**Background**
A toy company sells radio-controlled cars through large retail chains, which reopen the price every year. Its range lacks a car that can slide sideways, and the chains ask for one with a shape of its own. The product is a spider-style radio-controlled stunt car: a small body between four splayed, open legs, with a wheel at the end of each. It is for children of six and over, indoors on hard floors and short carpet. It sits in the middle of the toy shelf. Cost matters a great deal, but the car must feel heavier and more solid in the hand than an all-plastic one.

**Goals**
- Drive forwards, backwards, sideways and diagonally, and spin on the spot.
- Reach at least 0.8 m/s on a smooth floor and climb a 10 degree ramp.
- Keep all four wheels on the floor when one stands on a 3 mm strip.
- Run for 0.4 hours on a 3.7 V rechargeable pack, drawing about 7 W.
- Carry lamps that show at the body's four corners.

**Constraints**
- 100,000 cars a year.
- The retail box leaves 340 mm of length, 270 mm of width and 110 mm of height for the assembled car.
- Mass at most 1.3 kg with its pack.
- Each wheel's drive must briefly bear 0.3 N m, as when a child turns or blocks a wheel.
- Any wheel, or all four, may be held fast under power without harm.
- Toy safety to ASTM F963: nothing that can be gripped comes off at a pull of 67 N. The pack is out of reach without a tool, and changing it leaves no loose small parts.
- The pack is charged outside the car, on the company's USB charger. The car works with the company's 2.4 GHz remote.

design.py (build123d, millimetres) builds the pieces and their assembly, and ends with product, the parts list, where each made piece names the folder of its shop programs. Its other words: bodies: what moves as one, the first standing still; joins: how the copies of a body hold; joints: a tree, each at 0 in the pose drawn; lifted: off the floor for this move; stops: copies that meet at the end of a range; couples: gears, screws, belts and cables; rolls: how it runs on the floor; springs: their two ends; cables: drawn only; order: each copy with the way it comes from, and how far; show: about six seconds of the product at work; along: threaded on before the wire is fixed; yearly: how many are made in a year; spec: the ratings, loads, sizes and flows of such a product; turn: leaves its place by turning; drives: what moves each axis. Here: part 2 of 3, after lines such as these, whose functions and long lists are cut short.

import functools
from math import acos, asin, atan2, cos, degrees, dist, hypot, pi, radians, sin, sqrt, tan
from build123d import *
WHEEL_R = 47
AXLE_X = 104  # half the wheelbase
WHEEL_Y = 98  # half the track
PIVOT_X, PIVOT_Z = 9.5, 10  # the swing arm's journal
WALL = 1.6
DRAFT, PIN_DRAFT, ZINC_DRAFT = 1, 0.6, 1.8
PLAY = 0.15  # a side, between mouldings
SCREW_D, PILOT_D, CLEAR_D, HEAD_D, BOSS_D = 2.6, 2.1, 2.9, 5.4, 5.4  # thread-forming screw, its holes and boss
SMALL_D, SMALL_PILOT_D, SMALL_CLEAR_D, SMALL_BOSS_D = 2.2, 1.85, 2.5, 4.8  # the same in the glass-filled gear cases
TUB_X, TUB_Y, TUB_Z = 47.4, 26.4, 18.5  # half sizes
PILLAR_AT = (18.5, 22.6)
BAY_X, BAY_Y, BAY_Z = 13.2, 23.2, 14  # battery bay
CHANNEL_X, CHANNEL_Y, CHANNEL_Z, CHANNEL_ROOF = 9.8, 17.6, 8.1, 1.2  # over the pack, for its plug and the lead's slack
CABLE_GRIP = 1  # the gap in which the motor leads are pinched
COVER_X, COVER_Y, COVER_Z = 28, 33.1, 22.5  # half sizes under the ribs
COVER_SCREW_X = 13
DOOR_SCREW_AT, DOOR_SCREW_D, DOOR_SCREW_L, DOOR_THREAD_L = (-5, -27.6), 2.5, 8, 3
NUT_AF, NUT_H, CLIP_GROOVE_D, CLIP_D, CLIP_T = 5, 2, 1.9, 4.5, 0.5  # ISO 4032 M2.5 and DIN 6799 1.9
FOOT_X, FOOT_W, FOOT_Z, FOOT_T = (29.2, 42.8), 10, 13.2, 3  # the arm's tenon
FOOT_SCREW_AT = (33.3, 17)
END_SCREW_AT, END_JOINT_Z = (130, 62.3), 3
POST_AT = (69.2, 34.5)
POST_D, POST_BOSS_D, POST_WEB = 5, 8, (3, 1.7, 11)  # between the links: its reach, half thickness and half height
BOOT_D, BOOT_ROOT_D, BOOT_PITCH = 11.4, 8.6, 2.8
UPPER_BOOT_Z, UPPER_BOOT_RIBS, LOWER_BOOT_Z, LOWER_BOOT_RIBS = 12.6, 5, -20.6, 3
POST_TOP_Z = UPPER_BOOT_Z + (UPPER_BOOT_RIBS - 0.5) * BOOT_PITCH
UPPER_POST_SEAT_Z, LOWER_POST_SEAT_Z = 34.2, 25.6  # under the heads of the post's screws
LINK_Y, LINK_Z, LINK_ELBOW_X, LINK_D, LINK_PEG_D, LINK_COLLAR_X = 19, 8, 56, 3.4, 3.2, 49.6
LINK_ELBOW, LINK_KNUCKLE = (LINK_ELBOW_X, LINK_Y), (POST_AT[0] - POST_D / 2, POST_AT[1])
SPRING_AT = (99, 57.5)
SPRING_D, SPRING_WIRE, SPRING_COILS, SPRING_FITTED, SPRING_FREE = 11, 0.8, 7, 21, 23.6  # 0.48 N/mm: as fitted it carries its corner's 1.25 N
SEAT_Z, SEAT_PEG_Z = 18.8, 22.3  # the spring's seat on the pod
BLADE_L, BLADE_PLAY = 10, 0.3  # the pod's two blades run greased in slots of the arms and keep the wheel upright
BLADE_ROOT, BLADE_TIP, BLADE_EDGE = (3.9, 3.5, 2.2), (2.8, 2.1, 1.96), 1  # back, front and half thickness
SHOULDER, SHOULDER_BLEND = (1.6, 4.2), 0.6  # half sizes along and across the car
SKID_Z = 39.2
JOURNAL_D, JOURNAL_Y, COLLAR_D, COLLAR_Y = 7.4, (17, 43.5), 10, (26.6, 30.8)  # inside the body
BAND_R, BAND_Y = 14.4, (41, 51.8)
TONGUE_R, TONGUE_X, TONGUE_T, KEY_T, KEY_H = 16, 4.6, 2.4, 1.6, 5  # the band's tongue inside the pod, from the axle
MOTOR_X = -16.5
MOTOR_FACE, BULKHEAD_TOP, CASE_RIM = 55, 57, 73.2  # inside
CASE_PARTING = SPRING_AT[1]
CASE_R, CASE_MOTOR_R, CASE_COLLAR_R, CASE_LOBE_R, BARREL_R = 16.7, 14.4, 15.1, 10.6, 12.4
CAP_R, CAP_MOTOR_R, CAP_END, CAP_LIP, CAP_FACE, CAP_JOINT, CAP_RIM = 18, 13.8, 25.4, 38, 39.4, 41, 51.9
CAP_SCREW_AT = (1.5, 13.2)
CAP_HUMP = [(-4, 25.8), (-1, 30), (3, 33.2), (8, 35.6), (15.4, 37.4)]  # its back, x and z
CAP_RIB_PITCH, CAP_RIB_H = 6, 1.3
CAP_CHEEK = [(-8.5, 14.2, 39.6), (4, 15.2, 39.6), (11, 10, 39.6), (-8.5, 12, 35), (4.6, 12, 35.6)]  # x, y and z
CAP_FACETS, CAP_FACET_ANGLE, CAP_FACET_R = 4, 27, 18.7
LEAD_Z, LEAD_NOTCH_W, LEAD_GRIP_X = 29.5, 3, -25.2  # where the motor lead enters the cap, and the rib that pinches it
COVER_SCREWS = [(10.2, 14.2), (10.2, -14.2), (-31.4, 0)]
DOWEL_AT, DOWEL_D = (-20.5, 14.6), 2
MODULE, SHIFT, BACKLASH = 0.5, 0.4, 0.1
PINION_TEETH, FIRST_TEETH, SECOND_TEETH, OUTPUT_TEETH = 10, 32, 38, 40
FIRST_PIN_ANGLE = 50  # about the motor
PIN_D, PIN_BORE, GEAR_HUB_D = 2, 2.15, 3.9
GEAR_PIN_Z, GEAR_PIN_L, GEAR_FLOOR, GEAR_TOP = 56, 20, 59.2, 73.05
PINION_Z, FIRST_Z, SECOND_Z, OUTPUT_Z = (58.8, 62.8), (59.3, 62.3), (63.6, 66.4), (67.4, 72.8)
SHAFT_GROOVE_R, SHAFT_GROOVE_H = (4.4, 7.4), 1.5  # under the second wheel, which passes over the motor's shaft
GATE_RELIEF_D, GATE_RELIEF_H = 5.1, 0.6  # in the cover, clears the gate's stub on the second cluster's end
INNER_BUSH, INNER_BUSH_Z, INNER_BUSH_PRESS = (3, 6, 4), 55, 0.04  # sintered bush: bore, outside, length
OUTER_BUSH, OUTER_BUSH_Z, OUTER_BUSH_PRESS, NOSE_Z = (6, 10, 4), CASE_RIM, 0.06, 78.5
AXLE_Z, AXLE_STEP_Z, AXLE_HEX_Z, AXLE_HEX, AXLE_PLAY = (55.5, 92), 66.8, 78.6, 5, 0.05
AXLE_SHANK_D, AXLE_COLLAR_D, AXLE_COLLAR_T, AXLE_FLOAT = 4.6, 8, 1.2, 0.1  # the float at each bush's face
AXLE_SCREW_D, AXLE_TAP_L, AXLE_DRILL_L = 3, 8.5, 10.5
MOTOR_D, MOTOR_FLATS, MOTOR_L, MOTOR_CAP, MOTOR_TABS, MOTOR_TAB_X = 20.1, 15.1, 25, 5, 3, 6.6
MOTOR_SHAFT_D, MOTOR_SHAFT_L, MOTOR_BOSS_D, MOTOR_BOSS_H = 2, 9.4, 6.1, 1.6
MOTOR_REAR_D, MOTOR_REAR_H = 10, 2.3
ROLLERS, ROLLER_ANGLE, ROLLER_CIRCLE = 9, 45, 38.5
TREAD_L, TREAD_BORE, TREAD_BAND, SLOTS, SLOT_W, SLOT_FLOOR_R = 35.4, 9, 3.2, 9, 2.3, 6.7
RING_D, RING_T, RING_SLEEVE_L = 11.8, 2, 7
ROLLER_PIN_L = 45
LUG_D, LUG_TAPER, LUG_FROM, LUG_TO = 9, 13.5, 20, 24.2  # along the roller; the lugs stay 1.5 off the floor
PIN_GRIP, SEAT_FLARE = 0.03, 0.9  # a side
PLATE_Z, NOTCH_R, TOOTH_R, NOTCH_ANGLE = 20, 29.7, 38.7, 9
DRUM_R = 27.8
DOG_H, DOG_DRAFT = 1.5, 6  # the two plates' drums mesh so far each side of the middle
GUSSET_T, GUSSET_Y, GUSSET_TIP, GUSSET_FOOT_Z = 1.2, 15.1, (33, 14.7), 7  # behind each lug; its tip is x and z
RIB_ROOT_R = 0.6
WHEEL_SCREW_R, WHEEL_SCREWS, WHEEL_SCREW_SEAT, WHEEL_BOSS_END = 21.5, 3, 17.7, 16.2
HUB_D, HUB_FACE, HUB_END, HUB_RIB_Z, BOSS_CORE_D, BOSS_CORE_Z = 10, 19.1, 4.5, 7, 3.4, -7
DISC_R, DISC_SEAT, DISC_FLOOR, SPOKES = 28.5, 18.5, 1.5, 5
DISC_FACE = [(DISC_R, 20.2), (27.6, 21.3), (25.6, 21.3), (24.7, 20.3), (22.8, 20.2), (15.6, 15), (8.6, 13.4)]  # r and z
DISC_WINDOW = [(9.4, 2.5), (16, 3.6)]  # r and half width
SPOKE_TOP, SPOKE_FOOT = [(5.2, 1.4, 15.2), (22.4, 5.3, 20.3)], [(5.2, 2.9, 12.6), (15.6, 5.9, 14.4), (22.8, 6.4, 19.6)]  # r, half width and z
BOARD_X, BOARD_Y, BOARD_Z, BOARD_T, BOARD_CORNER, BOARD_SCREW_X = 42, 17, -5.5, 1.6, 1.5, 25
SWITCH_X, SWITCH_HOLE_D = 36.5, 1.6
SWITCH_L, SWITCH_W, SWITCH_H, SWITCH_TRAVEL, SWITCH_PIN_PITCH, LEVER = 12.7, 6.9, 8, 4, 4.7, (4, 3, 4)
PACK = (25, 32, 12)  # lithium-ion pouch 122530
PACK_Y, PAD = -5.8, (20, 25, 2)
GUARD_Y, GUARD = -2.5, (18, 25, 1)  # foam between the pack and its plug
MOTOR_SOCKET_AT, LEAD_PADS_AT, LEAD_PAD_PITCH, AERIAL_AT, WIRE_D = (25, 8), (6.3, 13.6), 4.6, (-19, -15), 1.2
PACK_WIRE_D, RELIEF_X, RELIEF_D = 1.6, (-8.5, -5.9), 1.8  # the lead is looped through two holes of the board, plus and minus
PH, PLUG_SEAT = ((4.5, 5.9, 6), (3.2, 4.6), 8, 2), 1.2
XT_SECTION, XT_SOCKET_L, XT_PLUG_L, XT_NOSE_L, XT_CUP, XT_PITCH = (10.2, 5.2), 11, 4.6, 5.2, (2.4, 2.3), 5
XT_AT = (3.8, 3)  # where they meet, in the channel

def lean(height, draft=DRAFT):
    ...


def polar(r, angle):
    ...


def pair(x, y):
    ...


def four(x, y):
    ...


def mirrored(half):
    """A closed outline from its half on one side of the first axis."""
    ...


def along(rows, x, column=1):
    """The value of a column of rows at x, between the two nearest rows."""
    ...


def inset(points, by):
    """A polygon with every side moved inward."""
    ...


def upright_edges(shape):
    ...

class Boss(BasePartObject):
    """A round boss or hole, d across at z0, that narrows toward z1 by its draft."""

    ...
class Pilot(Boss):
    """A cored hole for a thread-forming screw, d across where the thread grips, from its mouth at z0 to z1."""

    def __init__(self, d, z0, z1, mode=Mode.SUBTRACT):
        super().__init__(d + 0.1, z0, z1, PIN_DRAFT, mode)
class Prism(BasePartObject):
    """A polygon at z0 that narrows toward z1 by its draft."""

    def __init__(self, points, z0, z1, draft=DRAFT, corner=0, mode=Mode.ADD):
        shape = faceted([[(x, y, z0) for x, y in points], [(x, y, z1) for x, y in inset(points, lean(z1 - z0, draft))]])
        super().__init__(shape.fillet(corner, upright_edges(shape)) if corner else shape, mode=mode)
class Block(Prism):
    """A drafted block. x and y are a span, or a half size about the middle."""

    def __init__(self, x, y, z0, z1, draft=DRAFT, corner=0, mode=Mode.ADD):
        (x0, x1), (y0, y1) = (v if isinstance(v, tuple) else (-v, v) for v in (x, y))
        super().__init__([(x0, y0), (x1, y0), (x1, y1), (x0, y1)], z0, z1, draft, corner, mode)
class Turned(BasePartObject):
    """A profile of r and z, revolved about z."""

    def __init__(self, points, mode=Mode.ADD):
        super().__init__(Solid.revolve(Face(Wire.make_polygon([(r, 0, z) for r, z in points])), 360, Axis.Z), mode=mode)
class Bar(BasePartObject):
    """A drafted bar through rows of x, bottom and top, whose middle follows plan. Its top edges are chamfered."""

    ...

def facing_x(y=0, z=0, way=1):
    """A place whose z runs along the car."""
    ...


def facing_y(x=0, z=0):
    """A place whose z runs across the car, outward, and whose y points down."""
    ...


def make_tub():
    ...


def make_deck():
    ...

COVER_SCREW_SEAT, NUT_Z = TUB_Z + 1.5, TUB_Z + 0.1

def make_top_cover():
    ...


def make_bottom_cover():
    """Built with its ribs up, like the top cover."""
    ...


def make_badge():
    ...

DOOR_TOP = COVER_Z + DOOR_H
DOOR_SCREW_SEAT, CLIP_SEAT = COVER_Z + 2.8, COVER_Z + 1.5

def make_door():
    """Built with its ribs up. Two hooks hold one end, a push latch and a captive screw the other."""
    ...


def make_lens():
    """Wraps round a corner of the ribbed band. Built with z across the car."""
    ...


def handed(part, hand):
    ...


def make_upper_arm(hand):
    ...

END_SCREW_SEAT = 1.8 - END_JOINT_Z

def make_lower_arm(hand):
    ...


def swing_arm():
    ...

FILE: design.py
def journal_bore():
    return facing_y(PIVOT_X, PIVOT_Z) * Boss(4, JOURNAL_Y[0] - 1, JOURNAL_Y[1] - 2.2, mode=Mode.PRIVATE)


def make_swing_arm(hand):
    return handed(swing_arm(), hand)


def boot(z0, count):
    """The profile of a ribbed boot, from the bottom up."""
    rib = [(BOOT_ROOT_D / 2, -0.3), (BOOT_D / 2 - 0.4, 0), (BOOT_D / 2, 0.45), (BOOT_D / 2, 0.95), (BOOT_D / 2 - 0.4, 1.4), (BOOT_ROOT_D / 2, 1.7)]
    return [(r, z0 + k * BOOT_PITCH + z) for k in range(count) for r, z in rib][1:-1]


@functools.cache
def post():
    r, elbow, reach = POST_D / 2, LINK_ELBOW, dist(LINK_ELBOW, LINK_KNUCKLE)
    lower, upper = boot(LOWER_BOOT_Z, LOWER_BOOT_RIBS), boot(UPPER_BOOT_Z, UPPER_BOOT_RIBS)
    with BuildPart() as strut:
        with Locations(POST_AT):
            Turned([(0, LOWER_BOOT_Z), *lower, (r, lower[-1][1] + 0.6), (r, UPPER_BOOT_Z - 0.6), *upper, (0, POST_TOP_Z)])
        web, half, height = POST_WEB
        root, tip = (Vector(LINK_KNUCKLE) + (Vector(elbow) - Vector(LINK_KNUCKLE)) * (s / reach) for s in (-0.7, web))
        ConvexPolyhedron([(p.X + inward * abs(side), p.Y + side * half, way * (height - 0.1 * abs(side))) for p, inward in ((root, 0), (tip, 0.2)) for side in (-1, 0, 1) for way in (1, -1)])
        for z in (LINK_Z, -LINK_Z):
            with Locations(facing_x(LINK_Y, z)):
                peg, x = LINK_PEG_D / 2, LINK_COLLAR_X + 0.1
                Turned([(0, TUB_X - 2), (peg - 0.4, TUB_X - 2.02), (peg, TUB_X - 1.5), (peg, x - 0.05), (3.1, x), (3.1, x + 1.9), (2.1, x + 2.3), (2.1, LINK_ELBOW_X), (0, LINK_ELBOW_X)])
            with Locations((*elbow, z), (*LINK_KNUCKLE, z)):
                Sphere(2.2)
            with Locations(Plane((*elbow, z), (0, 0, 1), Vector(LINK_KNUCKLE) - Vector(elbow))):
                Turned([(0, 0), (LINK_D / 2, 0), (LINK_D / 2, reach * 0.42), (2.1, reach * 0.42 + 1), (2.1, reach), (0, reach)])
        add(post_cores(), mode=Mode.SUBTRACT)
    return strut.part


@functools.cache
def post_cores():
    """At each end a cup for the arm's boss, and the screw's hole."""
    cores = []
    for end, way in ((POST_TOP_Z, 1), (LOWER_BOOT_Z, -1)):
        middle, cup = (POST_TOP_Z + LOWER_BOOT_Z) / 2, POST_BOSS_D / 2 + 0.15
        cores.append(Pos(POST_AT) * Turned([(0, middle), (PILOT_D / 2 - 0.15, middle), (PILOT_D / 2 + 0.08, end - way * 0.6), (cup, end - way * 0.6), (cup + 0.1, end + way), (0, end + way)], mode=Mode.PRIVATE))
    return cores


def make_post(hand):
    return handed(post(), hand)


def make_spring():
    with BuildPart() as spring:
        Boss(SPRING_D, 0, SPRING_FITTED, 0)
        Boss(SPRING_D - 2 * SPRING_WIRE, 0, SPRING_FITTED, 0, mode=Mode.SUBTRACT)
    return spring.part


# ---------------------------------------------------------------- pod
def centres(teeth):
    return MODULE * (PINION_TEETH + teeth) / 2


MOTOR_AT = (MOTOR_X, 0)
FIRST_AT = (MOTOR_X + polar(centres(FIRST_TEETH), FIRST_PIN_ANGLE)[0], polar(centres(FIRST_TEETH), FIRST_PIN_ANGLE)[1])
SECOND_AT = polar(centres(OUTPUT_TEETH), degrees(atan2(FIRST_AT[1], FIRST_AT[0]) + acos((hypot(*FIRST_AT) ** 2 + centres(OUTPUT_TEETH) ** 2 - centres(SECOND_TEETH) ** 2) / (2 * hypot(*FIRST_AT) * centres(OUTPUT_TEETH)))))
RATIO = FIRST_TEETH * SECOND_TEETH * OUTPUT_TEETH / PINION_TEETH**3
CAP_BOSS_END = CAP_FACE + WALL
AXLE_SHOULDER_Z = INNER_BUSH_Z + INNER_BUSH[2] + AXLE_FLOAT
AXLE_COLLAR_Z = OUTER_BUSH_Z - AXLE_FLOAT - AXLE_COLLAR_T
GEAR_WAIST = (FIRST_Z[0] + GEAR_TOP) / 2
SEAT_X = SPRING_AT[0] - AXLE_X


def chamber(z0, z1, wall=0.0, draft=DRAFT):
    """The gear chamber's lobes, which are alike above and below the axle so that one pod serves all four corners."""
    with BuildPart() as lobes:
        for at, r in (((0, 0), CASE_R), (MOTOR_AT, CASE_MOTOR_R), *((p, CASE_LOBE_R) for p in pair(*FIRST_AT))):
            with Locations(at):
                Boss(2 * (r - wall), z0, z1, draft)
    return lobes.part


def blade():
    """Stands on a spring seat along z. It is widest at the mould's parting, and its tip has a lead-in."""
    tip, (back, front, half) = SEAT_PEG_Z + BLADE_L, BLADE_TIP
    rows = [(SEAT_Z - 1, *BLADE_ROOT), (SEAT_PEG_Z, *BLADE_ROOT), (tip - 0.6, *BLADE_TIP), (tip, back - 0.4, front - 0.4, half - 0.5)]
    side = lambda back, front, t: [(-back, 0), (0.1 - back, t), (front - BLADE_EDGE, t), (front - 0.05, t - BLADE_EDGE), (front, 0)]
    return ConvexPolyhedron([(x, y, z - 0.05 * bool(y)) for z, *row in rows for x, y in mirrored(side(*row))], mode=Mode.PRIVATE)


def shoulder():
    """Crosses a blade's root inside the spring, and blends into it."""
    (x, y), t, blend = SHOULDER, BLADE_ROOT[2], SHOULDER_BLEND
    half = [(SEAT_Z - 1, y), (SEAT_PEG_Z - 0.05, y), (SEAT_PEG_Z, t + blend - 0.1), (SEAT_PEG_Z + blend + 0.4, t - 0.5)]
    with BuildPart() as bar:
        with BuildSketch(Plane.YZ):
            Polygon(*((v, z) for z, v in mirrored(half)), align=None)
        extrude(amount=x, both=True)
        ConvexPolyhedron([(side * (x - lean(v)), v, z) for side in (1, -1) for v in (-y, 0, y) for z in (0, SKID_Z)], mode=Mode.INTERSECT)
    return bar.part


def make_gear_case():
    guide = blade() + shoulder()
    with BuildPart() as case:
        add(chamber(CASE_PARTING, CASE_RIM))
        add(chamber(CASE_PARTING, MOTOR_FACE))
        Boss(2 * CASE_R - 0.4, MOTOR_FACE, CAP_RIM + 0.1)
        Boss(2 * (CAP_R - WALL - 0.2), CAP_RIM + 0.1, CAP_RIM - 1.6, 3)  # spigot in the cap
        Boss(2 * (CASE_R - 2), CAP_RIM - 2, MOTOR_FACE, mode=Mode.SUBTRACT)
        with Locations(MOTOR_AT):
            Boss(2 * BAND_R + 0.3, CAP_RIM - 2, CAP_RIM + 0.1, mode=Mode.SUBTRACT)
            Boss(2 * CASE_COLLAR_R, CASE_PARTING, CAP_RIM + 0.1)
            Boss(2 * BARREL_R, CAP_RIM + 0.1, CAP_JOINT - 1.5)
        with Locations(*pair(*CAP_SCREW_AT)):
            Boss(SMALL_BOSS_D + 0.4, MOTOR_FACE, CAP_BOSS_END + TONGUE_T)
            Pilot(SMALL_PILOT_D, CAP_BOSS_END + TONGUE_T, MOTOR_FACE - 2)
        with Locations(*COVER_SCREWS, *pair(*DOWEL_AT)):
            Boss(SMALL_BOSS_D + 0.4, CASE_PARTING, CASE_RIM)
            Boss(SMALL_BOSS_D + 0.4, CASE_PARTING, MOTOR_FACE + 0.5)
        # A spring seat with a blade on top, and its twin below; the blades' shoulders are the stops
        for way in (1, -1):
            with Locations(Plane((SEAT_X, 0, CASE_PARTING), (1, 0, 0), (0, way, 0))):
                Turned([(0, CASE_R - 3), (SPRING_D / 2 - 0.2, CASE_R - 3), (SPRING_D / 2 - 0.2, SEAT_Z - 0.05), (0, SEAT_Z + 0.05)])
                add(guide)
        add(chamber(CASE_RIM, BULKHEAD_TOP, WALL), mode=Mode.SUBTRACT)
        with Locations(MOTOR_AT):  # the cradle holds the can by its flats
            Boss(2 * BARREL_R - 2.6, CAP_JOINT - 2, MOTOR_FACE, mode=Mode.SUBTRACT)
            for x, side in four(3.4, 1):
                Block((x - 0.7, x + 0.7), (side * (MOTOR_FLATS / 2 + 0.02), side * (BARREL_R - 1.2)), MOTOR_FACE, CAP_JOINT, 0.6)
            Block((0.5 - BARREL_R, -MOTOR_D / 2 - 0.2), LEAD_NOTCH_W / 2 + 0.5, MOTOR_FACE, LEAD_Z + LEAD_NOTCH_W / 2, 0.6)  # shuts the cap's notch
            Boss(MOTOR_BOSS_D + 0.15, MOTOR_FACE, BULKHEAD_TOP, 0, mode=Mode.SUBTRACT)
        Boss(INNER_BUSH[1] + 4.4, BULKHEAD_TOP, INNER_BUSH_Z + INNER_BUSH[2] - 0.3)
        Boss(INNER_BUSH[1] + 4, MOTOR_FACE, INNER_BUSH_Z - WALL)
        Boss(INNER_BUSH[1] - INNER_BUSH_PRESS, GEAR_FLOOR, INNER_BUSH_Z, 0, mode=Mode.SUBTRACT)
        Boss(INNER_BUSH[1] + 0.7, GEAR_FLOOR, GEAR_FLOOR - 1, 25, mode=Mode.SUBTRACT)
        with Locations(FIRST_AT, SECOND_AT):
            Boss(PIN_D + 2.6, BULKHEAD_TOP, GEAR_FLOOR)
            Boss(PIN_D - 0.02, GEAR_FLOOR, GEAR_PIN_Z, 0, mode=Mode.SUBTRACT)
        with Locations(*COVER_SCREWS):
            Pilot(SMALL_PILOT_D, CASE_RIM, CASE_RIM - 14)
        with Locations(*pair(*DOWEL_AT)):
            Boss(DOWEL_D + 0.14, CASE_RIM, CASE_RIM - 14, PIN_DRAFT, mode=Mode.SUBTRACT)
    return case.part


def make_gear_cover():
    top, drawn_in = CASE_RIM + WALL, lean(CASE_RIM - CASE_PARTING)
    with BuildPart() as cover:
        add(chamber(CASE_RIM, top, drawn_in))
        with Locations(*COVER_SCREWS, *pair(*DOWEL_AT)):
            Boss(SMALL_BOSS_D + 0.4 - 2 * drawn_in, CASE_RIM, top)
        with Locations(*pair(*DOWEL_AT)):
            Turned([(0, CASE_RIM), (DOWEL_D / 2, CASE_RIM), (DOWEL_D / 2, CASE_RIM - 2.5), (DOWEL_D / 2 - 0.4, CASE_RIM - 3), (0, CASE_RIM - 3)])
        # The bush goes in from the gears' side, against a lip that takes the wheel's thrust
        Boss(OUTER_BUSH[1] + 4.4, top, NOSE_Z)
        Boss(OUTER_BUSH[1] - OUTER_BUSH_PRESS, CASE_RIM, OUTER_BUSH_Z + OUTER_BUSH[2], 0, mode=Mode.SUBTRACT)
        Boss(OUTER_BUSH[1] + 0.4, CASE_RIM, CASE_RIM + 0.6, 25, mode=Mode.SUBTRACT)
        Boss(OUTER_BUSH[0] + 0.8, CASE_RIM, NOSE_Z, mode=Mode.SUBTRACT)
        with Locations(FIRST_AT, SECOND_AT):
            Boss(PIN_D + 2.6, top, GEAR_PIN_Z + GEAR_PIN_L + 1.3)
            Boss(PIN_D + 0.06, CASE_RIM, GEAR_PIN_Z + GEAR_PIN_L + 0.2, 0, mode=Mode.SUBTRACT)
        with Locations(SECOND_AT):
            Boss(GATE_RELIEF_D, CASE_RIM, CASE_RIM + GATE_RELIEF_H, mode=Mode.SUBTRACT)
        with Locations(*COVER_SCREWS):
            Boss(SMALL_CLEAR_D, CASE_RIM - 1, top, 0, mode=Mode.SUBTRACT)
    return cover.part


def cap_hump(wall=0.0):
    """The hollow back that sweeps from the motor barrel down to the rim of the larger lobe."""
    plan = mirrored([(-12, 11.6), (-3, 11.2), (5, 10.4), (12, 8.4), (16.6, 4.4)])
    back = [(x - wall * 0.5, z + wall) for x, z in CAP_HUMP]
    with BuildPart() as hump:
        Prism(inset(plan, wall), CAP_FACE + 0.5 + 2 * wall, CAP_END - 1, draft=5)
        with BuildSketch(Plane.XZ):
            with BuildLine():
                Spline(*back)
                Polyline(back[-1], (CAP_R, CAP_FACE + 1.5 + wall), (CAP_R, CAP_RIM), (MOTOR_X, CAP_RIM), (MOTOR_X, back[0][1]), back[0])
            make_face()
        extrude(amount=CAP_R, both=True, mode=Mode.INTERSECT)
    return hump.part


def cap_room():
    with BuildPart() as room:
        Boss(2 * (CAP_R - WALL), CAP_RIM, CAP_BOSS_END)
        with Locations(MOTOR_AT):
            Boss(2 * BARREL_R + 0.3, CAP_RIM, CAP_END + 1.3)
            Boss(2 * BAND_R + 0.6, CAP_RIM, CAP_JOINT)
        add(cap_hump(WALL))
        Block((-7.5, -2.2), 12, CAP_JOINT, CAP_FACE - 2.6, draft=10)  # cores the cheeks out
    return room.part


def cap_rib(y0, y1, x0, x1):
    """A rib over the hump, from y0 at x0 to y1 at x1, where it runs out."""
    back = Edge.make_spline([Vector(x, z) for x, z in CAP_HUMP])
    crest, steps = [(p.X, p.Y) for p in (back @ (k / 20) for k in range(21))], 7
    places = [round(x0 + (x1 - x0) * k / steps, 2) for k in range(steps + 1)]
    height = lambda x: 0.1 if x == places[-1] else CAP_RIB_H + (along(crest, x + 0.3) - along(crest, x)) * 0.7
    rows = [(x, -along(crest, x) - 1.2, height(x) - along(crest, x)) for x in places]
    return Bar(rows, 2.7, 0.5, plan=[(places[0], y0), (places[-1], y1)], draft=8, mode=Mode.PRIVATE).mirror(Plane.XY)


def make_motor_cap():
    facets = [polar(CAP_FACET_R, (k - CAP_FACETS / 2) * CAP_FACET_ANGLE) for k in range(CAP_FACETS + 1)]
    with BuildPart() as cap:
        Boss(2 * CAP_R, CAP_RIM, CAP_LIP)
        Prism([(0, 0), *facets], CAP_RIM, CAP_LIP + 0.4)
        Boss(2 * (CAP_R - WALL), CAP_LIP, CAP_FACE, 5, mode=Mode.SUBTRACT)
        with Locations(MOTOR_AT):
            Boss(2 * CAP_MOTOR_R, CAP_JOINT, CAP_END, 1.5)
        chamfer([e for e in cap.edges().filter_by(GeomType.CIRCLE) if abs(e.center().Z - CAP_END) < 0.01], 0.6)
        add(cap_hump())
        # A cheek on each side of the hump holds the well of a screw
        for side in (1, -1):
            ConvexPolyhedron([(x, v * side, z) for x, y, z in CAP_CHEEK for v in (y, min(y - 1, 9.5))])
        with Locations(*pair(*CAP_SCREW_AT)):
            Boss(SMALL_BOSS_D + 0.2, CAP_END + 7, CAP_FACE, 2, mode=Mode.SUBTRACT)
        # Three ribs rise across the barrel's end and sweep down the hump between two shorter ones
        for k in (-1, 0, 1):
            y, (x, _), start = k * CAP_RIB_PITCH, CAP_HUMP[0], MOTOR_X - 7 + 2.5 * abs(k)
            rows = [(u, -CAP_END - 1, h - CAP_END) for u, h in ((start, -0.1), (start + 3, CAP_RIB_H + 0.2), (x + 0.1, CAP_RIB_H + 0.2))]
            add([Bar(rows, 2.8, 0.5, plan=[(start, y), (x, y)], draft=8, mode=Mode.PRIVATE).mirror(Plane.XY), cap_rib(y, y * 0.55, x, 14.6 - abs(k) * 1.2)])
        add([cap_rib(side * 9.3, side * 6.6, 0, 12) for side in (1, -1)])
        add(cap_room(), mode=Mode.SUBTRACT)
        with Locations(MOTOR_AT):  # bears on the motor's end cap, centres its rear boss and clears its shaft
            Boss(MOTOR_REAR_D + 2.4, CAP_END + 1, MOTOR_FACE - MOTOR_L - 0.05)
            Boss(MOTOR_REAR_D + 0.25, MOTOR_FACE - MOTOR_L, CAP_END + 1.3, mode=Mode.SUBTRACT)
            Boss(MOTOR_SHAFT_D + 0.6, CAP_END + 1.4, CAP_END + 0.7, 10, mode=Mode.SUBTRACT)
        with Locations((LEAD_GRIP_X, 0)):  # pinches the lead against the motor's end cap
            Block(0.6, 3.2, CAP_END + 1, MOTOR_FACE - MOTOR_L - CABLE_GRIP)
        with Locations(*pair(*CAP_SCREW_AT)):
            Boss(SMALL_CLEAR_D, CAP_FACE, CAP_BOSS_END, 0, mode=Mode.SUBTRACT)
        add(lead_notch(), mode=Mode.SUBTRACT)
    return cap.part


def lead_notch():
    """Open to the cap's rim, so that the cap goes on over a lead that is already soldered."""
    return Block((MOTOR_X - CAP_MOTOR_R - 1.5, MOTOR_X - BARREL_R + 1), LEAD_NOTCH_W / 2 + 0.2, CAP_JOINT + 0.5, LEAD_Z - LEAD_NOTCH_W / 2, mode=Mode.PRIVATE)


def gear_face(teeth, z):
    """Involute teeth with round roots, 20 degrees, the first centred on x. Pinions are shifted out and wheels in."""
    shift = SHIFT if teeth == PINION_TEETH else -SHIFT
    pitch = MODULE * teeth / 2
    base, tip, root = pitch * cos(radians(20)), pitch + MODULE * (1 + shift), pitch - MODULE * (1.25 - shift)
    involute = lambda r: tan(acos(min(base / r, 1))) - acos(min(base / r, 1))
    half = lambda r: degrees((MODULE * (pi / 2 + 2 * shift * tan(radians(20))) - BACKLASH / 2) / (2 * pitch) + involute(pitch) - involute(r))
    if teeth == PINION_TEETH:
        tip -= 0.08  # leaves a land on the tooth
    foot = root + MODULE / 4
    radii = (foot, (max(foot, base) + tip) / 2, tip)
    edges = []
    for k in range(teeth):
        at = lambda r, side, k=k: Vector(*polar(r, 360 * k / teeth + side * half(r)), z)
        edges += [Edge.make_three_point_arc(*(at(r, -1) for r in radii)), Edge.make_line(at(tip, -1), at(tip, 1)), Edge.make_three_point_arc(*(at(r, 1) for r in reversed(radii)))]
        edges.append(Edge.make_three_point_arc(at(foot, 1), at(root - 0.02, 0, k + 0.5), at(foot, -1, k + 1)))
    return Face(Wire(edges))


def make_pinion():
    with BuildPart() as pinion:
        extrude(gear_face(PINION_TEETH, PINION_Z[0]), PINION_Z[1] - PINION_Z[0], dir=(0, 0, 1))
        Boss(MOTOR_SHAFT_D - 0.06, *PINION_Z, 0, mode=Mode.SUBTRACT)
    return pinion.part


def make_cluster(teeth, wheel, pinion_top):
    with BuildPart() as cluster:
        extrude(gear_face(teeth, wheel[0]), wheel[1] - wheel[0], dir=(0, 0, 1))
        extrude(gear_face(PINION_TEETH, wheel[1]), pinion_top - wheel[1], dir=(0, 0, 1))
        if wheel[0] > FIRST_Z[0]:
            (r0, r1), floor = SHAFT_GROOVE_R, wheel[0] + SHAFT_GROOVE_H
            Boss(GEAR_HUB_D + 0.1, wheel[0], FIRST_Z[0], 0.6)
            Turned([(r0 - 0.2, wheel[0]), (r0, floor), (r1, floor), (r1 + 0.2, wheel[0])], mode=Mode.SUBTRACT)
        if pinion_top < GEAR_TOP:
            Boss(GEAR_HUB_D + 0.1, pinion_top, GEAR_TOP)
        for end in (FIRST_Z[0], GEAR_TOP):
            Boss(PIN_BORE + 0.08, end, GEAR_WAIST, PIN_DRAFT, mode=Mode.SUBTRACT)
    return cluster.part


def make_first_cluster():
    return make_cluster(FIRST_TEETH, FIRST_Z, SECOND_Z[1])


def make_second_cluster():
    return make_cluster(SECOND_TEETH, SECOND_Z, GEAR_TOP)


def make_output_gear():
    z0, z1 = OUTPUT_Z
    with BuildPart() as gear:
        extrude(gear_face(OUTPUT_TEETH, z0), z1 - z0, dir=(0, 0, 1))
        for z, way in ((z0, 1), (z1, -1)):
            Turned([(5, z), (5.2, z + way * 1.6), (7.4, z + way * 1.6), (7.6, z)], mode=Mode.SUBTRACT)
        Boss(12, z1, AXLE_COLLAR_Z, 0, mode=Mode.SUBTRACT)  # the hub is pressed up to the axle's collar
        Boss(OUTER_BUSH[0] - AXLE_PLAY - 0.08, z0, z1, 0, mode=Mode.SUBTRACT)
    return gear.part


def axle_profile():
    small, large = (INNER_BUSH[0] - AXLE_PLAY) / 2, (OUTER_BUSH[0] - AXLE_PLAY) / 2
    shank, collar, thrust = AXLE_SHANK_D / 2, AXLE_COLLAR_D / 2, AXLE_COLLAR_Z + AXLE_COLLAR_T
    journal = [(0, AXLE_Z[0]), (small - 0.3, AXLE_Z[0]), (small, AXLE_Z[0] + 0.3), (small, AXLE_SHOULDER_Z - 0.15), (small + 0.15, AXLE_SHOULDER_Z)]
    seat = [(shank, AXLE_SHOULDER_Z), (shank, AXLE_STEP_Z), (large, AXLE_STEP_Z + 0.8), (large, AXLE_COLLAR_Z)]
    return [*journal, *seat, (collar, AXLE_COLLAR_Z), (collar, thrust), (large, thrust), (large, AXLE_Z[1] - 0.6), (large - 0.6, AXLE_Z[1]), (0, AXLE_Z[1])]


def hexagon(across_flats):
    return [polar(across_flats / sqrt(3), 60 * k) for k in range(6)]

def make_axle():
    """A shoulder and a collar hold it between the bushes' faces. It is knurled under the output gear, and a hexagon drives the wheel.."""
    with BuildPart() as axle:
        Turned(axle_profile())
        add(Boss(8, AXLE_HEX_Z, AXLE_Z[1], 0, mode=Mode.PRIVATE) - Prism(hexagon(AXLE_HEX), AXLE_HEX_Z, AXLE_Z[1], 0, mode=Mode.PRIVATE), mode=Mode.SUBTRACT)
        Boss(AXLE_SCREW_D, AXLE_Z[1], AXLE_Z[1] - AXLE_TAP_L, 0, mode=Mode.SUBTRACT)
        Boss(AXLE_SCREW_D - 0.5, AXLE_Z[1], AXLE_Z[1] - AXLE_DRILL_L, 0, mode=Mode.SUBTRACT)
    return axle.part


def make_bush(bore, outside, length):
    with BuildPart() as bush:
        Boss(outside, 0, length, 0)
        Boss(bore, 0, length, 0, mode=Mode.SUBTRACT)
        chamfer(bush.edges().filter_by(GeomType.CIRCLE), 0.2 if bore < 4 else 0.3)
    return bush.part


def make_pin(length):
    with BuildPart() as pin:
        Boss(PIN_D, 0, length, 0)
        chamfer(pin.edges().filter_by(GeomType.CIRCLE), 0.2)
    return pin.part


def make_motor():
    with BuildPart() as motor:
        for less, top, length in ((0, 0, MOTOR_L - MOTOR_CAP), (1, MOTOR_CAP - MOTOR_L, MOTOR_CAP)):
            with BuildSketch(Plane.XY.offset(top)):
                Circle((MOTOR_D - less) / 2)
                Rectangle(MOTOR_D, MOTOR_FLATS - less, mode=Mode.INTERSECT)
            extrude(amount=-length)
        fillet(motor.faces().sort_by(Axis.Z)[-1].edges(), 0.9)
        Boss(MOTOR_BOSS_D, 0, MOTOR_BOSS_H, 0)
        Boss(MOTOR_REAR_D, -MOTOR_L, -MOTOR_L - MOTOR_REAR_H, 0)
        Boss(MOTOR_SHAFT_D + 0.04, -2.6, MOTOR_BOSS_H, 0, mode=Mode.SUBTRACT)
        with Locations((MOTOR_TAB_X, 0), (-MOTOR_TAB_X, 0)):
            Block(0.2, 1, -MOTOR_L, -MOTOR_L - MOTOR_TABS, 0)
    return motor.part


def make_motor_shaft():
    with BuildPart() as shaft:
        Boss(MOTOR_SHAFT_D, -2.5, MOTOR_SHAFT_L, 0)
        chamfer(shaft.edges().group_by(Axis.Z)[-1], 0.2)
    return shaft.part


# ---------------------------------------------------------------- wheel
def roller_plane(hand=1):
    """The first roller's place in the wheel: its z is the roller's axis."""
    return Plane((ROLLER_CIRCLE, 0, 0), (1, 0, 0), (0, hand * sin(radians(ROLLER_ANGLE)), cos(radians(ROLLER_ANGLE))))


def on_lug(radial, down, along_roller):
    return tuple(roller_plane().from_local_coords((radial, down, along_roller)))


# The V notch between two teeth: its apex on the plate's face, the end of its valley, and the heel of the next tooth
CREST_Y = LUG_TO * sqrt(2) - PLATE_Z  # where the lug's end face meets the plate's face
APEX_ANGLE = degrees(asin(CREST_Y / NOTCH_R))
NOTCH = [(*polar(NOTCH_R, APEX_ANGLE), PLATE_Z), on_lug(-2.2, 3, LUG_TO), (*polar(TOOTH_R, APEX_ANGLE + NOTCH_ANGLE), PLATE_Z)]


def rib_roots(plate, r, foot_z):
    """The edges in which ribs that end at foot_z meet a round wall of radius r."""
    return [e for e in upright_edges(plate) if abs(hypot(e.center().X, e.center().Y) - r) < 0.4 and e.bounding_box().min.Z > foot_z - 0.1]


def gusset():
    """A rib from the drum to the lug, which keeps the tooth from bending off the roller's pin."""
    under, root = PLATE_Z - WALL, sqrt((DRUM_R - 1) ** 2 - GUSSET_Y**2)
    outline = [(root, GUSSET_FOOT_Z), (root, under), (GUSSET_TIP[0], under), GUSSET_TIP]
    return ConvexPolyhedron([(x, GUSSET_Y + side * (GUSSET_T / 2 - lean(under - z, PIN_DRAFT)), z) for x, z in outline for side in (1, -1)], mode=Mode.PRIVATE)


@functools.cache
def tooth(play):
    """One ninth of a plate's rim: a panel, a V notch, and the lug that holds a roller's pin with play a side."""
    step, under, (apex, valley, _) = 360 / ROLLERS, PLATE_Z - WALL, NOTCH
    toe, heel = (ROLLER_CIRCLE - 0.2, CREST_Y), polar(TOOTH_R, APEX_ANGLE + NOTCH_ANGLE - step)
    panel = [polar(NOTCH_R, APEX_ANGLE - step), heel, toe, apex[:2]]
    foot = (LUG_FROM * sqrt(2) - (under + 0.6), under + 0.6)
    with BuildPart() as rim:
        Prism([*panel, polar(DRUM_R - 1, APEX_ANGLE), polar(DRUM_R - 1, APEX_ANGLE - step)], under, PLATE_Z, 0)
        with Locations(roller_plane()):
            Boss(LUG_D, LUG_FROM, LUG_TO, LUG_TAPER)
        Block(WHEEL_R, WHEEL_R, PLATE_Z, PLATE_Z + 2, 0, mode=Mode.SUBTRACT)
        ConvexPolyhedron([apex, (*apex[:2], PLATE_Z - 2.4), (*toe, PLATE_Z), valley, on_lug(0, 0, LUG_TO), on_lug(0, 0, LUG_FROM), on_lug(-3, 2.6, LUG_FROM), (ROLLER_CIRCLE, *foot), (ROLLER_CIRCLE - 6, *foot)])
        ConvexPolyhedron([*NOTCH, *((x, y, z - 2.4) for x, y, z in NOTCH)])
        add(gusset())
        Prism(inset([panel[0], heel, (toe[0], CREST_Y - 2.5), (apex[0] + 1, CREST_Y - 2)], 2), PLATE_Z + 0.1, PLATE_Z - 0.35, 20, mode=Mode.SUBTRACT)
        # The pin's seat flares open toward the other plate, which traps it
        r, half, end = PIN_D / 2 + 0.05, PIN_D / 2 + play, ROLLER_PIN_L / 2 + PLAY
        with BuildSketch(Plane.YZ.offset(ROLLER_CIRCLE - half)):
            corners = [on_lug(0, down, s)[1:] for down, s in ((-r, LUG_FROM - 1), (-r, end), (r, end))]
            Polygon(*corners, (corners[2][0] + 0.08, corners[2][1] - 4.4), align=None)
        extrude(amount=2 * half, dir=(1, 0, 0), mode=Mode.SUBTRACT)
        throat = [on_lug(0, down, s) for down, s in ((0.4, LUG_FROM - 1), (0.4, end - 0.05), (r - 0.05, end - 0.05))]
        flare = [(0, half - 0.05), (4.4, half + SEAT_FLARE)]
        ConvexPolyhedron([(x + side * w, y + lean(drop), z - drop) for x, y, z in throat for drop, w in flare for side in (1, -1)], mode=Mode.SUBTRACT)
    return rim.part


@functools.cache
def toothed_rim(play):
    """Teeth and drum. The drum ends in dogs that mesh with the other plate's, so that the plates can't twist off the pins."""
    gap = [polar(r, angle) for r, angle in ((DRUM_R - 3, 0), (NOTCH_R, 0), (NOTCH_R, 180 / ROLLERS), (DRUM_R - 3, 180 / ROLLERS))]
    with BuildPart() as rim:
        with PolarLocations(0, ROLLERS):
            add(tooth(play))
        Boss(2 * NOTCH_R - 0.6, PLATE_Z - WALL - 1.4, PLATE_Z, 0)
        Boss(2 * DRUM_R, PLATE_Z - WALL, 0.05 - DOG_H)
        Boss(2 * DRUM_R - 3, -DOG_H, PLATE_Z - WALL, mode=Mode.SUBTRACT)
        fillet(rim.edges(Select.LAST).group_by(Axis.Z)[-1], WALL / 2)
        with PolarLocations(0, ROLLERS):
            Prism(inset(gap, -PLAY / 2 - lean(DOG_H, DOG_DRAFT)), -DOG_H, DOG_H + 0.05, DOG_DRAFT, mode=Mode.SUBTRACT)
        fillet(rib_roots(rim, DRUM_R, GUSSET_FOOT_Z), RIB_ROOT_R)
    return rim.part


DISH = [(DISC_R - 3.6, DISC_SEAT), (22.8, DISC_SEAT - 0.4), (15.6, 12.9), (8.6, 11.3), (5, 11.3)]  # the outer plate behind the disc


@functools.cache
def outer_plate():
    with BuildPart() as bosses:
        with PolarLocations(WHEEL_SCREW_R, WHEEL_SCREWS):
            Boss(BOSS_D - 0.2, -WHEEL_BOSS_END, PLATE_Z, -DRAFT)
        Turned([(0, -PLATE_Z), (DRUM_R, -PLATE_Z), (DRUM_R, DISC_SEAT - 0.8), *((r, z - 0.8) for r, z in DISH), (0, DISH[-1][1] - 0.8)], mode=Mode.INTERSECT)
    with BuildPart() as plate:
        add(toothed_rim(0.05))
        Boss(2 * DISC_R + 0.5, PLATE_Z, DISC_SEAT, 3, mode=Mode.SUBTRACT)
        Boss(2 * DISH[0][0], PLATE_Z, 0, 0, mode=Mode.SUBTRACT)
        Turned([(DISC_R - 2, DISC_SEAT), *DISH, *((r, z - 1.7) for r, z in reversed(DISH)), (DISC_R - 2, DISC_SEAT - 1.7)])
        add(bosses.part)
        with PolarLocations(WHEEL_SCREW_R, WHEEL_SCREWS):
            Boss(BOSS_CORE_D, PLATE_Z, BOSS_CORE_Z, 0.8, mode=Mode.SUBTRACT)
            Pilot(PILOT_D, -WHEEL_BOSS_END, 0)
    return plate.part


def make_outer_plate(hand):
    return handed(outer_plate(), hand)


@functools.cache
def inner_plate():
    """Built with its face up, like the outer plate. Its seats grip the pins, so that the rollers stand until the wheel is closed."""
    under, axle_end = PLATE_Z - WALL, WHEEL_Y - AXLE_Z[1]
    with BuildPart() as plate:
        add(toothed_rim(-PIN_GRIP))
        Boss(35, under + 0.5, HUB_FACE - WALL, 30)
        Boss(33, PLATE_Z, HUB_FACE, 30, mode=Mode.SUBTRACT)
        Boss(HUB_D, HUB_FACE - 1, HUB_END)
        with PolarLocations(0, WHEEL_SCREWS, 60):
            Block((HUB_D / 2 - 1, DRUM_R - 1), 0.65, HUB_FACE - 0.3, HUB_RIB_Z, PIN_DRAFT)
        fillet([*rib_roots(plate, HUB_D / 2, HUB_RIB_Z), *rib_roots(plate, DRUM_R - WALL, HUB_RIB_Z)], RIB_ROOT_R)
        with PolarLocations(WHEEL_SCREW_R, WHEEL_SCREWS):
            Boss(HEAD_D + 2.4, under + 0.5, WHEEL_BOSS_END - 1.8)
            Boss(HEAD_D, PLATE_Z, WHEEL_SCREW_SEAT, mode=Mode.SUBTRACT)
            Boss(BOSS_D + 0.2, WHEEL_BOSS_END - 1.8, WHEEL_BOSS_END, 3, mode=Mode.SUBTRACT)
            Boss(CLEAR_D, PLATE_Z, 0, 0, mode=Mode.SUBTRACT)
        Prism(hexagon(AXLE_HEX + 0.34), PLATE_Z, axle_end, 0.55, mode=Mode.SUBTRACT)
        Boss(AXLE_SCREW_D + 0.3, PLATE_Z, 0, 0, mode=Mode.SUBTRACT)
    return plate.part


def make_inner_plate(hand):
    return handed(inner_plate(), hand)


def spoke():
    """One spoke of the disc, along x."""
    return ConvexPolyhedron([(x, side * w, z) for x, w, z in (*SPOKE_TOP, *SPOKE_FOOT) for side in (1, -1)], mode=Mode.PRIVATE)


def make_disc():
    tube_top = DISC_FACE[-1][1]
    with BuildPart() as disc:
        back = [(r, z - 1.7) for r, z in reversed(DISC_FACE[4:])]
        Turned([(DISC_R, DISC_SEAT), *DISC_FACE, (6.6, tube_top), (4.6, 15.8), (3.3, 15.8), (3.05, DISC_FLOOR - HUB_END), (AXLE_SCREW_D / 2 + PLAY, DISC_FLOOR - HUB_END), (AXLE_SCREW_D / 2 + PLAY, -HUB_END), (4.3, -HUB_END), (4.7, tube_top - 1.7), *back])
        with PolarLocations(0, SPOKES):
            add(spoke())
        with PolarLocations(0, SPOKES, 180 / SPOKES):
            Prism(mirrored(DISC_WINDOW), PLATE_Z, 10, 1.5, mode=Mode.SUBTRACT)
        with Locations((WHEEL_SCREW_R, 0)):  # clocks the disc in a boss of the outer plate
            Boss(2.9, DISC_SEAT + 0.6, 13.5)
    return disc.part


def tread_profile():
    """The barrel on which the rollers together roll as a round wheel."""
    tilt, points = radians(ROLLER_ANGLE), []
    for u in (radians(a) for a in range(0, 24, 3)):
        points.append((ROLLER_CIRCLE * cos(tilt) ** 2 / sin(tilt) * tan(u) + WHEEL_R * sin(tilt) * sin(u), sqrt((cos(tilt) * tan(u)) ** 2 + 1) * (WHEEL_R * cos(u) - ROLLER_CIRCLE)))
    return points


def make_tread():
    end, r = TREAD_L / 2, along(tread_profile(), TREAD_L / 2)
    with BuildPart() as tread:
        with BuildSketch(Plane.XZ):
            with BuildLine():
                ThreePointArc((r, -end), (WHEEL_R - ROLLER_CIRCLE, 0), (r, end))
                Polyline((r, end), (TREAD_BORE / 2, end), (TREAD_BORE / 2, -end), (r, -end))
            make_face()
        revolve(axis=Axis.Z)
        for way in (1, -1):
            with PolarLocations(0, SLOTS):
                Block((SLOT_FLOOR_R - 0.3, SLOT_FLOOR_R + 3), SLOT_W / 2 + 0.2, way * (end - 1.6), way * TREAD_BAND / 2, mode=Mode.SUBTRACT)
    return tread.part


def make_ring():
    """The white end of a roller: its sleeve is pressed into the tread, and a funnel leads the pin into the bore."""
    r, sleeve = RING_D / 2, TREAD_BORE / 2 + 0.05
    with BuildPart() as ring:
        Turned([(PIN_BORE / 2, RING_T - 0.3), (PIN_BORE / 2 + 0.3, RING_T), (r, RING_T), (r, 0), (sleeve, 0), (sleeve - 0.03, -2.9), (sleeve - 0.2, -RING_SLEEVE_L + 0.6), (sleeve - 0.5, -RING_SLEEVE_L), (sleeve - 1.2, -RING_SLEEVE_L), (sleeve - 1.35, -2.3), (PIN_BORE / 2, -0.5)])
        fillet(ring.faces().sort_by(Axis.Z)[-1].outer_wire().edges(), 1)
    return ring.part


# ---------------------------------------------------------------- electrics and screws
def make_board():
    with BuildPart() as board:
        Block(BOARD_X, BOARD_Y, 0, BOARD_T, 0, corner=BOARD_CORNER)
        with Locations((BOARD_SCREW_X, 0), (-BOARD_SCREW_X, 0)):
            Boss(CLEAR_D, 0, BOARD_T, 0, mode=Mode.SUBTRACT)
        with Locations(*[(SWITCH_X, k * SWITCH_PIN_PITCH) for k in (-1, 0, 1)]):
            Boss(SWITCH_HOLE_D, 0, BOARD_T, 0, mode=Mode.SUBTRACT)
        with Locations(*[(x, LEAD_PADS_AT[1]) for x in RELIEF_X]):
            Boss(RELIEF_D, 0, BOARD_T, 0, mode=Mode.SUBTRACT)
    return board.part


def make_switch():
    with BuildPart() as switch:
        Block(SWITCH_L / 2, SWITCH_W / 2, 0, SWITCH_H, 0)
        Block((LEVER[0] + SWITCH_TRAVEL) / 2 + 0.1, LEVER[1] / 2 + 0.1, SWITCH_H, SWITCH_H - 1, 0, mode=Mode.SUBTRACT)
        with GridLocations(SWITCH_PIN_PITCH, 0, 3, 1):
            Block(0.6, 0.2, 0, -3.2, 0)
    return switch.part


def make_switch_lever():
    with BuildPart() as lever:
        with Locations((-SWITCH_TRAVEL / 2, 0)):
            Block(LEVER[0] / 2, LEVER[1] / 2, SWITCH_H - 0.95, SWITCH_H + LEVER[2], 0)
    return lever.part


def make_pack():
    with BuildPart() as pack:
        Block(PACK[0] / 2, PACK[1] / 2, 0, PACK[2], 0)
        fillet(pack.edges().filter_by(Axis.Y), 2)
    return pack.part


def make_screw(d, length, head_d, head_h, point):
    """A pan head with a cross recess."""
    with BuildPart() as screw:
        Turned([(0, -length), (d / 2 - 0.4 * d * bool(point) - 0.3 * (not point), -length), (d / 2, (point or 0.35) - length), (d / 2, 0), (head_d / 2, 0), (head_d / 2, head_h * 0.55), (head_d / 3, head_h), (0, head_h)])
        for x, y in ((head_d / 4, 0.3), (0.3, head_d / 4)):
            Block(x, y, head_h, head_h * 0.35, 5, mode=Mode.SUBTRACT)
    return screw.part


def make_socket():
    (x, y, z), plug = PH[:2]
    with BuildPart() as socket:
        Block(x / 2, y / 2, 0, z, 0)
        Block(plug[0] / 2 + 0.03, plug[1] / 2 - 0.02, z, PLUG_SEAT, 0, mode=Mode.SUBTRACT)
        Block((0, x), 0.6, z, PLUG_SEAT + 1, 0, mode=Mode.SUBTRACT)  # keyway
    return socket.part


def make_plug():
    socket, (x, y), top = PH[:3]
    with BuildPart() as plug:
        Block(x / 2, y / 2, PLUG_SEAT, top, 0)
        Block(socket[0] / 2 - 0.1, socket[1] / 2 - 0.1, top - 1, top, 0)
        Block((0, socket[0] / 2 - 0.1), 0.5, PLUG_SEAT + 1.2, top, 0)  # key
    return plug.part


def xt_outline(less=0.0):
    """Two bevelled corners key the XT30, and stand at its minus pole."""
    x, y = (v / 2 for v in XT_SECTION)
    return inset(mirrored([(-x, y), (x - 1.6, y), (x, y - 1.6)]), less)


def xt_half(length):
    """A housing from the mating face along z, with its two solder cups."""
    with BuildPart() as half:
        Prism(xt_outline(), 0, length, 0)
        with GridLocations(XT_PITCH, 0, 2, 1):
            Boss(XT_CUP[0], length, length + (XT_CUP[1] if length > 0 else -XT_CUP[1]), 0)
    return half.part


def make_lead_socket():
    with BuildPart() as socket:
        add(xt_half(-XT_SOCKET_L))
        Prism(xt_outline(0.7), 0, -XT_NOSE_L - 0.2, 0, mode=Mode.SUBTRACT)
    return socket.part


def make_pack_plug():
    with BuildPart() as plug:
        add(xt_half(XT_PLUG_L))
        Prism(xt_outline(0.68), 0, -XT_NOSE_L, 0)
    return plug.part


def make_door_screw():
    """A captive screw: its neck slides in the clip while the thread leaves the nut."""
    neck_end = DOOR_THREAD_L - DOOR_SCREW_L
    with BuildPart() as screw:
        add(make_screw(DOOR_SCREW_D, DOOR_SCREW_L, 5, 2.1, 0))
        Turned([(CLIP_GROOVE_D / 2, 0), (DOOR_SCREW_D, 0), (DOOR_SCREW_D, neck_end), (CLIP_GROOVE_D / 2, neck_end)], mode=Mode.SUBTRACT)
    return screw.part


def make_nut():
    with BuildPart() as nut:
        Prism(hexagon(NUT_AF), 0, NUT_H, 0)
        Turned([(0, 0), (NUT_AF / 2, 0), (NUT_AF / 2 + 0.55, 0.4), (NUT_AF / 2 + 0.55, NUT_H - 0.4), (NUT_AF / 2, NUT_H), (0, NUT_H)], mode=Mode.INTERSECT)
        Boss(DOOR_SCREW_D, 0, NUT_H, 0, mode=Mode.SUBTRACT)
    return nut.part


def make_clip():
    with BuildPart() as clip:
        Boss(CLIP_D, 0, CLIP_T, 0)
        Boss(CLIP_GROOVE_D, 0, CLIP_T, 0, mode=Mode.SUBTRACT)
        Block((0, CLIP_D), 0.42 * CLIP_GROOVE_D, 0, CLIP_T, 0, mode=Mode.SUBTRACT)
    return clip.part


def make_pad():
    # Foam in the door clamps the pack and lets it swell. It is drawn squeezed, by a third of its 2 mm
    with BuildPart() as pad:
        Block(PAD[0] / 2, PAD[1] / 2, BAY_Z + PACK[2], DOOR_TOP - WALL, 0)
    return pad.part


def make_guard():
    # Foam on the pack keeps the plug off its pouch. It is drawn as the plug squeezes it
    with BuildPart() as guard:
        Block(GUARD[0] / 2, GUARD[1] / 2, CHANNEL_Z + XT_SECTION[1], BAY_Z, 0)
    return guard.part


def make_capacitor():
    """100 nF across the motor's terminals, in the motor's coordinates."""
    z = -MOTOR_L - MOTOR_TABS / 2
    with BuildPart() as capacitor:
        with Locations((0, 8.6)):
            Boss(4.4, z - 1, z + 1, 0)
        for way in (1, -1):
            a, b, c = (Vector(way * x, y, z) for x, y in ((1, 8.6), (MOTOR_TAB_X, 4), (MOTOR_TAB_X, 1)))
            add([Solid.make_cylinder(0.25, (q - p).length, Plane(p, z_dir=q - p)) for p, q in ((a, b), (b, c))])
            with Locations(b):
                Sphere(0.3)
    return capacitor.part


# ---------------------------------------------------------------- places
# Front left, rear right, front right, rear left: like hands stand on a diagonal
CORNERS = [(1, 1), (-1, -1), (1, -1), (-1, 1)]
CORNER_NAMES = ["front left", "rear right", "front right", "rear left"]
WHEEL_TURN = [9, -22, -2, 4]
WHEEL_STEPS = [0, 4, -4, 0]
CAR = Pos(0, 0, WHEEL_R)
FLIP = Rot(180, 0, 0)
LEGS = [CAR * Rot(0, 0, 0 if sx > 0 else 180) for sx, sy in CORNERS]
FLANKS = [Location(Plane((0, 0, WHEEL_R), (sx, 0, 0), (0, sy, 0))) for sx, sy in CORNERS]
PODS = [flank * Pos(AXLE_X, 0, 0) for flank in FLANKS]
AXLES = [pod * Rot(0, 0, sx * sy * (turn + steps * 360 / ROLLERS - 90)) for pod, (sx, sy), turn, steps in zip(PODS, CORNERS, WHEEL_TURN, WHEEL_STEPS)]
WHEELS = [axle * Pos(0, 0, WHEEL_Y) for axle in AXLES]
ROLLER_PLACES = [wheel * Rot(0, 0, 360 * k / ROLLERS) * Location(roller_plane(sx * sy)) for wheel, (sx, sy) in zip(WHEELS, CORNERS) for k in range(ROLLERS)]
MOTORS = [pod * Pos(*MOTOR_AT, MOTOR_FACE) for pod in PODS]
SOCKETS = [CAR * Pos(sx * MOTOR_SOCKET_AT[0], sy * MOTOR_SOCKET_AT[1], BOARD_Z + BOARD_T) * Rot(0, 0, 0 if sy > 0 else 180) for sx, sy in CORNERS]
XT_Z = -CHANNEL_Z - XT_SECTION[1] / 2
LEAD_SOCKET = CAR * Pos(*XT_AT) * facing_y(0, XT_Z)
DOOR_SCREW = CAR * FLIP * Pos(DOOR_SCREW_AT)
SWITCH = CAR * Pos(SWITCH_X, 0, BOARD_Z) * FLIP * Rot(0, 0, 90)


def meshed(turn, teeth, at, other_teeth, other_at):
    """How far a gear is turned to mesh with one that stands at turn."""
    toward = degrees(atan2(other_at[1] - at[1], other_at[0] - at[0]))
    return toward + 180 + ((toward - turn) * teeth + 180) / other_teeth


FIRST_TURN = meshed(0, PINION_TEETH, MOTOR_AT, FIRST_TEETH, FIRST_AT)
SECOND_TURN = meshed(FIRST_TURN, PINION_TEETH, FIRST_AT, SECOND_TEETH, SECOND_AT)
OUTPUT_TURN = meshed(SECOND_TURN, PINION_TEETH, SECOND_AT, OUTPUT_TEETH, (0, 0))


def spot(k, x, y, z):
    """A point of the front left leg, at corner k."""
    return [CORNERS[k][0] * x, CORNERS[k][1] * y, WHEEL_R + z]


def downward(at, z):
    """Screws that go in from above at all four corners."""
    return [Pos(spot(k, *at, z)) for k in range(4)]


def upward(at, z):
    return [Pos(spot(k, *at, -z)) * FLIP for k in range(4)]


def point(place, *local):
    return list((place * Pos(*local or (0, 0, 0))).position)


def heading_of(place, *local):
    return list(Vector(point(place, *local)) - place.position)


if __name__ == "__main__":
    upper = [make_upper_arm(h) for h in (1, -1)]
    lower = [FLIP * make_lower_arm(-h) for h in (1, -1)]
    swing = [make_swing_arm(h) for h in (1, -1)]
    posts = [make_post(h) for h in (1, -1)]
    outer = [make_outer_plate(h) for h in (1, -1)]
    inner = [FLIP * make_inner_plate(h) for h in (1, -1)]
    lens, spring, case, gear_cover, cap = make_lens(), make_spring(), make_gear_case(), make_gear_cover(), make_motor_cap()
    motor, shaft, capacitor, pinion, first, second, output, axle = make_motor(), make_motor_shaft(), make_capacitor(), make_pinion(), make_first_cluster(), make_second_cluster(), make_output_gear(), make_axle()
    inner_bush, outer_bush, gear_pin, roller_pin = make_bush(*INNER_BUSH), make_bush(*OUTER_BUSH), make_pin(GEAR_PIN_L), make_pin(ROLLER_PIN_L)
    disc, tread, ring, socket, plug = make_disc(), make_tread(), make_ring(), make_socket(), make_plug()
    screw, root_screw, medium_screw, long_screw = (make_screw(SCREW_D, length, 4.9, 2.16, 2.1) for length in (8, 10, 12, 16))
    small_screw, cap_screw = (make_screw(SMALL_D, length, 4.2, 1.83, 1.8) for length in (8, 12))
    axle_screw = make_screw(AXLE_SCREW_D, 10, 5.6, 2.4, 0)
    assembly = Compound(children=[
        CAR * make_tub(),  # Tub-1
        CAR * make_deck(),  # Deck-1
        CAR * make_top_cover(),  # Top cover-1
        CAR * FLIP * make_bottom_cover(),  # Bottom cover-1
        CAR * make_badge(),  # Badge-1
        CAR * FLIP * make_door(),  # Battery door-1
        *[p * lens for p in FLANKS],  # Lens
        CAR * Pos(0, 0, BOARD_Z) * make_board(),  # Control board-1
        SWITCH * make_switch(),  # Switch-1
        SWITCH * make_switch_lever(),  # Switch lever-1
        CAR * FLIP * Pos(0, -PACK_Y, BAY_Z) * make_pack(),  # Battery-1
        CAR * FLIP * Pos(0, -PACK_Y) * make_pad(),  # Foam pad-1
        CAR * FLIP * Pos(0, -GUARD_Y) * make_guard(),  # Pack guard-1
        *[p * socket for p in SOCKETS],  # Board socket
        *[p * plug for p in SOCKETS],  # Plug
        LEAD_SOCKET * make_lead_socket(),  # Lead socket-1
        LEAD_SOCKET * make_pack_plug(),  # Pack plug-1
        *[p * upper[0] for p in LEGS[:2]],  # Upper arm LH
        *[p * upper[1] for p in LEGS[2:]],  # Upper arm RH
        *[p * lower[0] for p in LEGS[:2]],  # Lower arm LH
        *[p * lower[1] for p in LEGS[2:]],  # Lower arm RH
        *[p * swing[0] for p in LEGS[:2]],  # Swing arm LH
        *[p * swing[1] for p in LEGS[2:]],  # Swing arm RH
        *[p * posts[0] for p in LEGS[:2]],  # Post LH
        *[p * posts[1] for p in LEGS[2:]],  # Post RH
        *[p * spring for p in downward(SPRING_AT, SEAT_Z)],  # Spring
        *[p * case for p in PODS],  # Gear case
        *[p * gear_cover for p in PODS],  # Gear cover
        *[p * cap for p in PODS],  # Motor cap
        *[p * motor for p in MOTORS],  # Motor
        *[p * shaft for p in MOTORS],  # Motor shaft
        *[p * capacitor for p in MOTORS],  # Capacitor
        *[p * Pos(MOTOR_AT) * pinion for p in PODS],  # Pinion
        *[p * Pos(FIRST_AT) * Rot(0, 0, FIRST_TURN) * first for p in PODS],  # First cluster gear
        *[p * Pos(SECOND_AT) * Rot(0, 0, SECOND_TURN) * second for p in PODS],  # Second cluster gear
        *[p * Rot(0, 0, OUTPUT_TURN) * output for p in PODS],  # Output gear
        *[p * Pos(*at, GEAR_PIN_Z) * gear_pin for p in PODS for at in (FIRST_AT, SECOND_AT)],  # Gear pin
        *[p * Pos(0, 0, INNER_BUSH_Z) * inner_bush for p in PODS],  # Inner bush
        *[p * Pos(0, 0, OUTER_BUSH_Z) * outer_bush for p in PODS],  # Outer bush
        *[p * axle for p in AXLES],  # Axle
        *[p * outer[0] for p in WHEELS[:2]],  # Outer plate LH
        *[p * outer[1] for p in WHEELS[2:]],  # Outer plate RH
        *[p * inner[0] for p in WHEELS[:2]],  # Inner plate LH
        *[p * inner[1] for p in WHEELS[2:]],  # Inner plate RH
        *[p * disc for p in WHEELS],  # Wheel disc
        *[p * tread for p in ROLLER_PLACES],  # Roller tread
        *[p * end * Pos(0, 0, TREAD_L / 2) * ring for p in ROLLER_PLACES for end in (Pos(), FLIP)],  # Roller end
        *[p * Pos(0, 0, -ROLLER_PIN_L / 2) * roller_pin for p in ROLLER_PLACES],  # Roller pin
        *[CAR * Pos(x, 0, BOARD_Z + BOARD_T) * screw for x in (BOARD_SCREW_X, -BOARD_SCREW_X)],  # Board screw
        *[p * screw for p in downward(PILLAR_AT, TUB_Z)],  # Deck screw
        *[CAR * Pos(x, 0, COVER_SCREW_SEAT) * screw for x in (COVER_SCREW_X, -COVER_SCREW_X)],  # Top screw
        *[p * screw for p in upward(PILLAR_AT, COVER_SCREW_SEAT)],  # Bottom screw
        DOOR_SCREW * Pos(0, 0, DOOR_SCREW_SEAT) * make_door_screw(),  # Door screw-1
        DOOR_SCREW * Pos(0, 0, COVER_Z) * make_clip(),  # Door clip-1
        DOOR_SCREW * Pos(0, 0, NUT_Z) * make_nut(),  # Door nut-1
        *[p * root_screw for p in downward(FOOT_SCREW_AT, FOOT_Z + FOOT_T) + upward(FOOT_SCREW_AT, FOOT_Z + FOOT_T)],  # Root screw
        *[p * long_screw for p in downward(POST_AT, UPPER_POST_SEAT_Z)],  # Upper post screw
        *[p * medium_screw for p in upward(POST_AT, LOWER_POST_SEAT_Z)],  # Lower post screw
        *[p * screw for p in upward(END_SCREW_AT, END_SCREW_SEAT)],  # Arm screw
        *[p * Pos(*at, CASE_RIM + WALL) * small_screw for p in PODS for at in COVER_SCREWS],  # Gear cover screw
        *[p * Pos(*at, CAP_FACE) * FLIP * cap_screw for p in PODS for at in pair(*CAP_SCREW_AT)],  # Cap screw
        *[p * FLIP * at * Pos(0, 0, WHEEL_SCREW_SEAT) * screw for p in WHEELS for at in PolarLocations(WHEEL_SCREW_R, WHEEL_SCREWS)],  # Plate screw
        *[p * Pos(0, 0, DISC_FLOOR - HUB_END) * axle_screw for p in WHEELS],  # Axle screw
    ])
